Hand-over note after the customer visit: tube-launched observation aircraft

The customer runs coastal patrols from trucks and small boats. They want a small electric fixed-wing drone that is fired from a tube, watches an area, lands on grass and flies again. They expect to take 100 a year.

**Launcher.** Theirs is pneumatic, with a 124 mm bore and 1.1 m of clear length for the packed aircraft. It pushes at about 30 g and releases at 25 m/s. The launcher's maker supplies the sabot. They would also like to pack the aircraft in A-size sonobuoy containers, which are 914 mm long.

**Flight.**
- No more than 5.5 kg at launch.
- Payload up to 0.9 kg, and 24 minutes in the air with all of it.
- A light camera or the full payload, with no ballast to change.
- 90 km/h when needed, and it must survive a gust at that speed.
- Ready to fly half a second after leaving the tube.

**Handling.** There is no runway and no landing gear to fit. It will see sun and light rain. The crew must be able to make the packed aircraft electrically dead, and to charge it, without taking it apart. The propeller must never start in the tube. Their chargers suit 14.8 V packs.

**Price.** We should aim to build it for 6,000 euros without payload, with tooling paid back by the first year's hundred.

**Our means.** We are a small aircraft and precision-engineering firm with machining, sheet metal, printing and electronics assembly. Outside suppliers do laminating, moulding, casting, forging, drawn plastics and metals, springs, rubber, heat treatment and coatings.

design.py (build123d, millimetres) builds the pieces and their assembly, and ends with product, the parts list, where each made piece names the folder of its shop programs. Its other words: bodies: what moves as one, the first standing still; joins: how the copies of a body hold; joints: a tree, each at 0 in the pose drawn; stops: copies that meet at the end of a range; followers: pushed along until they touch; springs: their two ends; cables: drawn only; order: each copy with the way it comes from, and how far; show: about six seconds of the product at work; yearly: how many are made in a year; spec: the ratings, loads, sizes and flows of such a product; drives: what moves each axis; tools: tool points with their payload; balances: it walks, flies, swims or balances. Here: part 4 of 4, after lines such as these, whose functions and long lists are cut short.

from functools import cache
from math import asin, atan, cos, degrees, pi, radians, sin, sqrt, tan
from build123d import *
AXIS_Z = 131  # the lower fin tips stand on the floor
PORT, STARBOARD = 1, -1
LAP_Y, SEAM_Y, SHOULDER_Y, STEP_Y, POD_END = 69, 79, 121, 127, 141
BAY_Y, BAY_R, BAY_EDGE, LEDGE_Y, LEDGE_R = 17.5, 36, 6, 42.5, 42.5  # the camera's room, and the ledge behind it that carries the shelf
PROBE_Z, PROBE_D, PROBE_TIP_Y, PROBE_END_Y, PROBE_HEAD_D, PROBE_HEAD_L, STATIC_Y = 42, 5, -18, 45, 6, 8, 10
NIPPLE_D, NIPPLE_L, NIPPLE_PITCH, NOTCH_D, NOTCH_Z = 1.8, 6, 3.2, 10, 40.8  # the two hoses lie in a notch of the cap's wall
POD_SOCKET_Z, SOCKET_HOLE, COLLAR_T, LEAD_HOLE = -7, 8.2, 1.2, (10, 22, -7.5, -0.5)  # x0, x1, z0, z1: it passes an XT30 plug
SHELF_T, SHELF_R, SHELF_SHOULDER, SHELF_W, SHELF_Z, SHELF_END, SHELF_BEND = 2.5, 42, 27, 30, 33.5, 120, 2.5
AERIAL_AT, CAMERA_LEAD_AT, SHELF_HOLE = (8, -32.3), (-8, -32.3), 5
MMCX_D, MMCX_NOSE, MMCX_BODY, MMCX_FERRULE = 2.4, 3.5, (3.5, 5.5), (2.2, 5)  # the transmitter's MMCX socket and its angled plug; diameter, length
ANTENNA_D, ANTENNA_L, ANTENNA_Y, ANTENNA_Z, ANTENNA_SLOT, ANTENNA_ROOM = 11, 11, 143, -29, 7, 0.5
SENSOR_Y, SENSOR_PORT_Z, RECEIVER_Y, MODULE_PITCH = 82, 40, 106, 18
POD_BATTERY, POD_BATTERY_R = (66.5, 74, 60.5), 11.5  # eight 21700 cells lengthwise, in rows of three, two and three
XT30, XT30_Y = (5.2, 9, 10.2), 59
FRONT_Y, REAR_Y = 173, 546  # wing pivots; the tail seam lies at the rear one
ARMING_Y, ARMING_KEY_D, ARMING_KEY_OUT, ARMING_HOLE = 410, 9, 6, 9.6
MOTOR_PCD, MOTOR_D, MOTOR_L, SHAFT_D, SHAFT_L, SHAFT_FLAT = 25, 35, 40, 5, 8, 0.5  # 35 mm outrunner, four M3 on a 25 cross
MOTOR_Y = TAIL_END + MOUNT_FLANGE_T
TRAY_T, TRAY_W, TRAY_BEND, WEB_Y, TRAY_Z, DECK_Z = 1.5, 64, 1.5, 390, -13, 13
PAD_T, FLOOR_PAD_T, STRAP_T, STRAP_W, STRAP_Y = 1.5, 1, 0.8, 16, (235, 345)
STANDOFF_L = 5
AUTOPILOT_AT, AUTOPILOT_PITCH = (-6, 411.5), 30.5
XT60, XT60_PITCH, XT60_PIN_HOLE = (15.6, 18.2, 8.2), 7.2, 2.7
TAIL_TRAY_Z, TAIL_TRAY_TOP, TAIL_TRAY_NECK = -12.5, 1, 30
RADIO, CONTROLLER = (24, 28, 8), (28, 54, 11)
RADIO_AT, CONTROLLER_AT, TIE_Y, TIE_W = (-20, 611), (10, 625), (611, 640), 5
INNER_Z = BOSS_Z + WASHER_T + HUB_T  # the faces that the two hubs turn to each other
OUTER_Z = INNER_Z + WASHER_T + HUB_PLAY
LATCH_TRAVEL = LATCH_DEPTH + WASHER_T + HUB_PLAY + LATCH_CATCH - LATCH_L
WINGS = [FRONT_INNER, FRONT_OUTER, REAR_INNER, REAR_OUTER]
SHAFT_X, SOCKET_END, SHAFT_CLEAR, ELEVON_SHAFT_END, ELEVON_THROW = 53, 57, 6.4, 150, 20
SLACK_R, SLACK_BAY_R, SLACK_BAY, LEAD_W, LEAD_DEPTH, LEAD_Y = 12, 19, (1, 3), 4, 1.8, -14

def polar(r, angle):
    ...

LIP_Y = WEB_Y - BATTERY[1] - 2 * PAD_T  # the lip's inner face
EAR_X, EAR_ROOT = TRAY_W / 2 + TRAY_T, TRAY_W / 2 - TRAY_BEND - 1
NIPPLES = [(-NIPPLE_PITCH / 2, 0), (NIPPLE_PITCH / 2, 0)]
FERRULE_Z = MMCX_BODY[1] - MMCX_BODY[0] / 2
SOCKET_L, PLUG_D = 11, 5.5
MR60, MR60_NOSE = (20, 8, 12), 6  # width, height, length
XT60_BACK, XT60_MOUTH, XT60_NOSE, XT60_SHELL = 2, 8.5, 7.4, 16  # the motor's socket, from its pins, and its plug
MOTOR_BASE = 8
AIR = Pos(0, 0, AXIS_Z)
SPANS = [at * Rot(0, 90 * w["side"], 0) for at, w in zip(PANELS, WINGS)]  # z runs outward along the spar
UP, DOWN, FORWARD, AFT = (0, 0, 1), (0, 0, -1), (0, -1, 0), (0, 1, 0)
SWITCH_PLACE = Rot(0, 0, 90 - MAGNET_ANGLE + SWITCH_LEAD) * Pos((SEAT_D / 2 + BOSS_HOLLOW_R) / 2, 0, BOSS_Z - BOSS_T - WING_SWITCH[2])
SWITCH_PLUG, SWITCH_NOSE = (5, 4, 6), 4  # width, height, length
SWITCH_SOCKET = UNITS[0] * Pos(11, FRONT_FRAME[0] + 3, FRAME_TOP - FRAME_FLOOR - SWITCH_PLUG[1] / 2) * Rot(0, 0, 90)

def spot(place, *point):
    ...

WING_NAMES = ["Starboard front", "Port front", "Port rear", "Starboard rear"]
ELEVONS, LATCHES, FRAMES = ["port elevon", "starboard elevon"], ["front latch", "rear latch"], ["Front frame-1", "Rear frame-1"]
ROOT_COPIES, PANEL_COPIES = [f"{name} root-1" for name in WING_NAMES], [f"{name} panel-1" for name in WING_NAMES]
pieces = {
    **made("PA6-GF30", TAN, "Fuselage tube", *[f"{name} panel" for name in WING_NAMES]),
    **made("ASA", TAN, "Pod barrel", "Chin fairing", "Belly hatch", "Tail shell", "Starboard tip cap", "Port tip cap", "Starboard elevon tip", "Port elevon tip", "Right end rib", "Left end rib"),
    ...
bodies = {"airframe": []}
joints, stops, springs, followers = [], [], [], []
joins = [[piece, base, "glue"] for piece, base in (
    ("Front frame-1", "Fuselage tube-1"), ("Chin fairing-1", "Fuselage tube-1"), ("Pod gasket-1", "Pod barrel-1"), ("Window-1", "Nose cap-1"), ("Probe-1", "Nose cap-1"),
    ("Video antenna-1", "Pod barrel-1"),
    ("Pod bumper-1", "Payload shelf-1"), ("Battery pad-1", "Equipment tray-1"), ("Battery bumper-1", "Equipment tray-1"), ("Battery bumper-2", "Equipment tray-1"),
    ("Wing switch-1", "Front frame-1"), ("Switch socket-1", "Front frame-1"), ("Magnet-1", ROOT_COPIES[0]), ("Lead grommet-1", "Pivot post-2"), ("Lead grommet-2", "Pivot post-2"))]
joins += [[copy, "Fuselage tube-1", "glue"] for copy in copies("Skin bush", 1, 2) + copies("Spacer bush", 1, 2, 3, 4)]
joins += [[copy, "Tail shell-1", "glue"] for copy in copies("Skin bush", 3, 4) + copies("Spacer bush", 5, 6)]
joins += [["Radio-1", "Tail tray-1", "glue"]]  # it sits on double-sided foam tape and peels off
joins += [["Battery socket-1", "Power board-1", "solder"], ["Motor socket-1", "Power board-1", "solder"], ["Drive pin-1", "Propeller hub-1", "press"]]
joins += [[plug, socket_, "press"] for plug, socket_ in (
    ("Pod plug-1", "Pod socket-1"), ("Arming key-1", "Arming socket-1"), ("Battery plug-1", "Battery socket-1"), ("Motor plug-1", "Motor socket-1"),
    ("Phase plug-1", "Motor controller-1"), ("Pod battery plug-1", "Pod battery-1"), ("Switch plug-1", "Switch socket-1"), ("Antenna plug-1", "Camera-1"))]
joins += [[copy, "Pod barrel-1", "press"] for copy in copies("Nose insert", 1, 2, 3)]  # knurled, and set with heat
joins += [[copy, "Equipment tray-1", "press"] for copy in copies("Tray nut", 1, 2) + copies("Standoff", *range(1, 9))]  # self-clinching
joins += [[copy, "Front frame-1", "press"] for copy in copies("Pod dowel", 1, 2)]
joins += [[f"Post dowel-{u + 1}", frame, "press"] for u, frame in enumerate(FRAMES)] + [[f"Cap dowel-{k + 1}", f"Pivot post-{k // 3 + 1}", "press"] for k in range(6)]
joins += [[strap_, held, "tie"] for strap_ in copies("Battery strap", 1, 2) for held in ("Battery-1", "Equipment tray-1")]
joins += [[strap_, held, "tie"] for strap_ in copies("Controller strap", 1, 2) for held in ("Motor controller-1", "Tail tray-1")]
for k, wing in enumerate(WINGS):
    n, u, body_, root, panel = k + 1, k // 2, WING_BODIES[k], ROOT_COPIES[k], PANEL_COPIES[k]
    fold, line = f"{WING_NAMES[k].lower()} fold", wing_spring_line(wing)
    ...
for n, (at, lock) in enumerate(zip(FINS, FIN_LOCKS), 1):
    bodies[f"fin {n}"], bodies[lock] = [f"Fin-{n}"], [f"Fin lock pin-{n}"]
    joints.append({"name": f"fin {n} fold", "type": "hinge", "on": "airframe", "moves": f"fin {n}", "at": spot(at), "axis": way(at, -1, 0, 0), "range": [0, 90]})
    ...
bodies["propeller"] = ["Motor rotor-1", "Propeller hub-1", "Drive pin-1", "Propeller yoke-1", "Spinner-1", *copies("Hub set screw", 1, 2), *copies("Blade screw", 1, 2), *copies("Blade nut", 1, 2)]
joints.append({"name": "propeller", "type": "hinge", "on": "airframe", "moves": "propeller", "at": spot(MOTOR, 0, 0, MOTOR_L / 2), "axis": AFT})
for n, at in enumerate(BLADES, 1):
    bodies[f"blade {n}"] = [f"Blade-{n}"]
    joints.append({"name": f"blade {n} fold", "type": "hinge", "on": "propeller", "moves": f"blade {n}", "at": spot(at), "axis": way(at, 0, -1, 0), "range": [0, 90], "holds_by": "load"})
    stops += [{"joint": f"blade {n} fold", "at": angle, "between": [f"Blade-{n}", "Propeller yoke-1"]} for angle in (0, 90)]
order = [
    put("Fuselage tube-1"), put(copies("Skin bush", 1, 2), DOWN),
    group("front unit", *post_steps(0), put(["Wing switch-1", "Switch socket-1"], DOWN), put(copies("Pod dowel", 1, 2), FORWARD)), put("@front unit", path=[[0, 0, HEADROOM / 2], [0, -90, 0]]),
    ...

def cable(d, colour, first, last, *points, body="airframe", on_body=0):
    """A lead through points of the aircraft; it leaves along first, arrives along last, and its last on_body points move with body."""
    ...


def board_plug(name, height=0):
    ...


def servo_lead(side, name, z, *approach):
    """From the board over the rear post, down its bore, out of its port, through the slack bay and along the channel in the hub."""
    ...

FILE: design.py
def phase_lead(colour, k):
    """The motor's own leads run from the rim of its base through the slot on top. In the boom they lie in loose turns, so that they are plugged in before the tail slides on."""
    x, turns = -k * (PHASE_D + 0.2), [(polar(12.5, 20 + 60 * n), 684 + 4.3 * n - 4.5 * k) for n in range(13)]
    return cable(PHASE_D, colour, AFT, DOWN, (CONTROLLER_AT[0] + 6 * k, CONTROLLER_REAR + MR60[2], PHASE_Z), (CONTROLLER_AT[0] + 4 * k, 675 - 2 * k, PHASE_Z + 2), *[(u, y, v) for (u, v), y in turns],
                 (6 - 2 * k, 741 - 3.8 * k, 10.5), (x, 750 - k, 13), (x, 759, 14.5), (x, 768, 19), (x, 776, 25.5), (x, 785, 28), (x, 792, 25), (x, MOTOR_Y + MOTOR_BASE / 2, sqrt((MOTOR_D / 2) ** 2 - x ** 2)))


def along_battery(z):
    """The gap between the battery and the starboard flank."""
    return [(-38.3, y, z) for y in (204, 218, 290, 372, 386)]


def service_loop(z):
    """Slack under the front post, so that the plug reaches the pod before the pod goes on."""
    return [(9, 161, z), (12, 169, z), (3, 174, z), (-10, 166, z), (-22, 163, z), (-31, 172, z + 3)]


def nose_loop(x):
    """A fold beside the pod battery, which lets the nose come off."""
    return [(x, 72, 12), (x, 104, 12), (x, 111, 6), (x, 104, 0), (x, 76, 0), (x, 69.5, -6), (x, 76, -12), (x, 112, -12)]


# Supply rails, all from the power board:
#   battery   14.8 V, 45 A peak, 18 A cruise: two packs in parallel, each with its own protection, two 12 AWG leads, XT60, current shunt
#   motor     14.8 V, 45 A: cut-off transistors, XT60, two 12 AWG leads, 60 A controller, MR60, three phase leads, motor
#   servo     6.5 V, 2 A, from the motor rail: one twisted lead of three 30 AWG cores to each elevon servo (1 A stalled), through the rear post; its pulses come from the autopilot
#   avionics  5 V, 2 A: autopilot, and through it the radio, the satellite receiver and the airspeed sensor
#   payload   9 V, 1 A: camera, through the pod plug; a coaxial lead joins its transmitter to the antenna in the chin
# The arming key is main switch and stop: while it is out, every rail is dead. It goes in on the flank of the stowed aircraft just before loading, and the charger takes its place in store.
# The key must pass 5 mA from one sense pin to the other. Water in the open socket drains to the earthed pins between them and leaves the rails off, and a diode keeps the charging pins dead.
# With the key in, the controller starts up at zero throttle and the servos hold the stowed elevons at neutral. The autopilot reads the motor rail,
# and frees the throttle only after all of these, in this order: the operator's command by radio, given with the wings stowed and the crew clear; the launch, felt by the inertial unit;
# the wing switch shut; and more than 15 m/s at the probe for 0.3 s, by when the fins are open. A wing that opens without a launch locks the throttle out until the key is pulled.
# A launch that is called off is disarmed by radio, and the key is pulled as the aircraft is drawn out.
# At zero throttle the controller brakes the motor. It is stopped before landing, so that the blades trail clear of the folding fins.
POWER_D, PHASE_D, POD_LEAD_D = 4.5, 3.5, 3  # 12, 14 and 16 AWG in silicone
XT60_Z, PHASE_Z, AUTOPILOT_Z = board_plug("battery", XT60[2] / 2)[2], TAIL_TRAY_Z + TRAY_T + MR60[1] / 2, DECK_Z - STANDOFF_L - 8.6
CONTROLLER_FRONT, CONTROLLER_REAR = CONTROLLER_AT[1] - CONTROLLER[1] / 2, CONTROLLER_AT[1] + CONTROLLER[1] / 2
PLUG_END, MOTOR_PLUG_END = board_plug("battery")[1] - XT60[1] - 6, board_plug("motor")[1] + XT60_MOUTH + XT60_SHELL
POD_PLUG_END, POD_SOCKET_END = POD_END + 12, POD_END - SOCKET_L
SWITCH_ENDS = [spot(Pos(0, 0, -AXIS_Z) * SWITCH_SOCKET, 0, turn * SWITCH_PLUG[2], 0) for turn in (-1, 1)]
cables = [
    # the battery's leads lie in an S, which gives as their plug is pulled
    cable(POWER_D, "black", AFT, AFT, (-6.5, WEB_Y - PAD_T, -3.2), (-4.5, 396, -3.8), (2, 403, -3.9), (14, 412.5, 0.1), (17.4, PLUG_END, XT60_Z)),
    cable(POWER_D, "red", AFT, AFT, (-1.5, WEB_Y - PAD_T, -3.2), (0.5, 395, -3.4), (13.5, 405.5, -1.9), (22.5, 414.5, 1.1), (24.6, PLUG_END, XT60_Z)),
    *[cable(POD_LEAD_D, colour, FORWARD, FORWARD, (5 + 1.7 * k, LIP_Y + PAD_T, -3.2), (9 + 1.9 * k, 198, -3.4), (18 + 1.8 * k, 185, -3.6), (20.3 + 1.7 * k, 171, -3.8), (17 + 1.7 * k, 155, -4),
            (16 + 1.7 * k, 140, -4), (17.5 + 1.2 * k, 132, -4 + k), (25, 127, -3.6 + 1.8 * k), (33.5, 125.2, -3 + 2 * k), (38.5, 116.5, 2.5 * k - 2), (39.5, 92, 2.5 * k + 4),
            ((POD_BATTERY[0] + XT30[0]) / 2, XT30_Y + XT30[1], 2.5 * k)) for colour, k in (("black", -1), ("red", 1))],
    cable(POWER_D, "black", AFT, AFT, (9.4, MOTOR_PLUG_END, XT60_Z), (11, 508, 1), (17, 528, -2), (19.2, 546, -3), (15, 568, -5), (8, 588, -7), (7, CONTROLLER_FRONT, PHASE_Z)),
    cable(POWER_D, "red", AFT, AFT, (16.6, MOTOR_PLUG_END, XT60_Z), (17.5, 508, 1), (22, 528, -2), (24.2, 546, -3), (20, 568, -5), (14, 588, -7), (13, CONTROLLER_FRONT, PHASE_Z)),
    phase_lead("blue", -1), phase_lead("yellow", 0), phase_lead("white", 1),
    cable(2.4, "grey", DOWN, UP, board_plug("autopilot"), board_plug("autopilot", 7), (-4.5, 431, -6.5), (-4.5, 424, AUTOPILOT_Z)),
    cable(1.6, "white", DOWN, AFT, (-11, 425, AUTOPILOT_Z), (-13, 429.5, -7.5), (-19, 466, -7.5), (-19.5, 495, -6), (-19.5, 546, 0), (-10, 580, -5), (0, CONTROLLER_FRONT, PHASE_Z)),
    cable(1.6, "grey", DOWN, AFT, (-15, 425, AUTOPILOT_Z), (-15.5, 431, -8.5), (-21.3, 466, -7.5), (-21.7, 495, -6), (-22.5, 546, 0), (-19, 583, -5), (-18, RADIO_AT[1] - RADIO[1] / 2, PHASE_Z)),
    servo_lead(PORT, "servo_port", LEAD_DEPTH / 2 - INNER_Z, (-3.5, 488, -3), (-2, 505, 1), (1, 526, 10)),
    servo_lead(STARBOARD, "servo_starboard", -LEAD_DEPTH / 2 - OUTER_Z, (-12, 488, -3), (-8, 505, 1), (-2, 526, 10)),
    cable(2.4, "red", (1, 0, 0), UP, (SOCKET_L - EAR_X, ARMING_Y, 0), (-16.5, 414, -3.6), (-17, 425, -5.2), (-26, 434, -5), (-28, 446, -7), board_plug("arming", 8), board_plug("arming")),
    cable(1.6, "green", DOWN, (-1, 0, 0), spot(Pos(0, FRONT_Y, 0) * SWITCH_PLACE), (22.5, 168, 6), (21.5, 156, 6), (21, 147.5, 7.2), SWITCH_ENDS[0]),
    cable(1.6, "green", (-1, 0, 0), (1, 0, 0), SWITCH_ENDS[1], (-6, 146, 6.8), (-17, 155, 5), (-29, 170, 3), (-36.5, 187, 2.5), *along_battery(2.4),
          (-34.5, 396, 2.2), (-27, 400.6, 1.8), (AUTOPILOT_AT[0] - 11, 402, 1.8)),
    cable(1.6, "red", AFT, UP, (-1.5, POD_PLUG_END, POD_SOCKET_Z - 2), *service_loop(-12.8), (-36.3, 187, -4.5), *along_battery(-2.4),
          (-35, 395, -4.5), (-28, 401, -9.5), (-25, 416, -10), (-19.5, 432, -5.5), board_plug("payload", 6), board_plug("payload")),
    cable(2.4, "black", AFT, UP, (1.5, POD_PLUG_END, POD_SOCKET_Z - 1.5), *service_loop(-10.2), (-36, 187, -1.5), *along_battery(0),
          (-34.5, 395.5, -1), (-26, 398, -4.5), (-17, 400, -5), (-13, 402, AUTOPILOT_Z)),
    cable(2, "black", AFT, AFT, (CAMERA_LEAD_AT[0], LEDGE_Y, CAMERA_LEAD_AT[1]), (-10, 50, -32.6), (-21, 56, -32.5), (-31.2, 57, -27), (-36, 58, -15), (-38.5, 61, 4), *nose_loop(-38.5),
          (-33, 125, -11), (-16, 125.5, -8.5), (-5, 126, -8), (-1.5, POD_SOCKET_END, POD_SOCKET_Z - 1.2)),
    # the antenna's lead lies in a fold under the pod battery
    cable(1.2, "black", (1, 0, 0), AFT, (AERIAL_AT[0] + MMCX_FERRULE[1], LEDGE_Y + FERRULE_Z, AERIAL_AT[1]), (19, 49.5, -32.8), *[(x, y, -33.5) for x, y in (
        (21, 58), (21, 104), (17, 108.5), (13, 104), (13, 72), (9, 67.5), (5, 72), (5, 112))], (2, 128, -33), (0, ANTENNA_Y - ANTENNA_D / 2, ANTENNA_Z - 3)),
    cable(2, "grey", FORWARD, AFT, (-10, SENSOR_Y - 8, SHELF_Z + 2.5), (-12, 66, 36.5), (-20, 60, 33.5), (-31.2, 59, 27), (-35.2, 63, 18), *nose_loop(-35.2),
          (-34.6, 122.3, -8), (-26, 124.5, -5), (-6, 125.5, -5), (0, POD_SOCKET_END, POD_SOCKET_Z + 2)),
    cable(2, "white", AFT, AFT, (-10, SENSOR_Y + 8, SHELF_Z + 2.5), (-10, RECEIVER_Y - 14, SHELF_Z + 2.5)),
    # pitot hose and static hose; they come off with the nose
    *[cable(3, "white", AFT, AFT, (x, PROBE_END_Y + NIPPLE_L, PROBE_Z), (x, SENSOR_Y - 6 - NIPPLE_L, SENSOR_PORT_Z)) for x, _ in NIPPLES],
]

STOWED = {f"{name.lower()} fold": abs(wing["fold"]) for name, wing in zip(WING_NAMES, WINGS)}
STOWED |= {f"fin {n} fold": 90 for n in (1, 2, 3, 4)}
BLADE_FOLDS = [f"blade {n} fold" for n in (1, 2)]

product = {
    "name": "Tube-launched tandem-wing surveillance drone",
    "yearly": 100,
    "pieces": pieces, "bodies": bodies, "joins": joins, "joints": joints, "stops": stops, "springs": springs, "followers": followers, "cables": cables, "order": order,
    "drives": [{"joint": "propeller", "by": ["Motor stator-1", "Motor rotor-1"], "rated": 0.3, "peak": 0.45, "speed": 66000}]
    + [{"joint": elevon, "by": [f"Servo case-{e}", f"Servo output-{e}"], "rated": 0.2, "peak": 0.5, "speed": 600} for e, elevon in enumerate(ELEVONS, 1)],
    "tools": [{"on": "Payload shelf-1", "at": spot(AIR, 0, 70, 0), "payload_kg": 0.9}],
    "balances": True,
    # For stowing, a 3 mm rod through each cap and outer hub pushes the latch in, the inner wing is folded 5 degrees, and the rod is drawn out; the fins are pushed over their detents.
    "show": [{"move": {**dict.fromkeys(LATCHES, LATCH_TRAVEL), **dict.fromkeys(BLADE_FOLDS, 90)}, "seconds": 0.5},
             {"move": STOWED, "seconds": 1.5},
             {"move": dict.fromkeys(STOWED, 0), "seconds": 0.8},
             {"move": {**dict.fromkeys(LATCHES + BLADE_FOLDS, 0), "propeller": 360}, "seconds": 0.5},
             {"move": {"propeller": 1440, ELEVONS[0]: ELEVON_THROW, ELEVONS[1]: -ELEVON_THROW}, "seconds": 0.9, "steady": True},
             {"move": {"propeller": 2520, ELEVONS[0]: -ELEVON_THROW, ELEVONS[1]: ELEVON_THROW}, "seconds": 0.9, "steady": True},
             {"move": {"propeller": 3240, **dict.fromkeys(ELEVONS, -ELEVON_THROW / 2)}, "seconds": 0.6, "steady": True},
             {"move": {"propeller": 3960, **dict.fromkeys(ELEVONS, 0)}, "seconds": 0.6, "steady": True}],
    "spec": {"size": [910, 910, None], "grams": 4500, "volts": 14.8, "watts": 270, "run_hours": 0.4,
             "loads": [{"on": panel, "newtons": lift, "way": UP, "at": spot(at, 0, 0, reach)}  # a stalling gust at top speed
                       for panel, at, lift, reach in zip(PANEL_COPIES, SPANS, (24, 24, 17, 17), (260, 260, 230, 230))]},
}
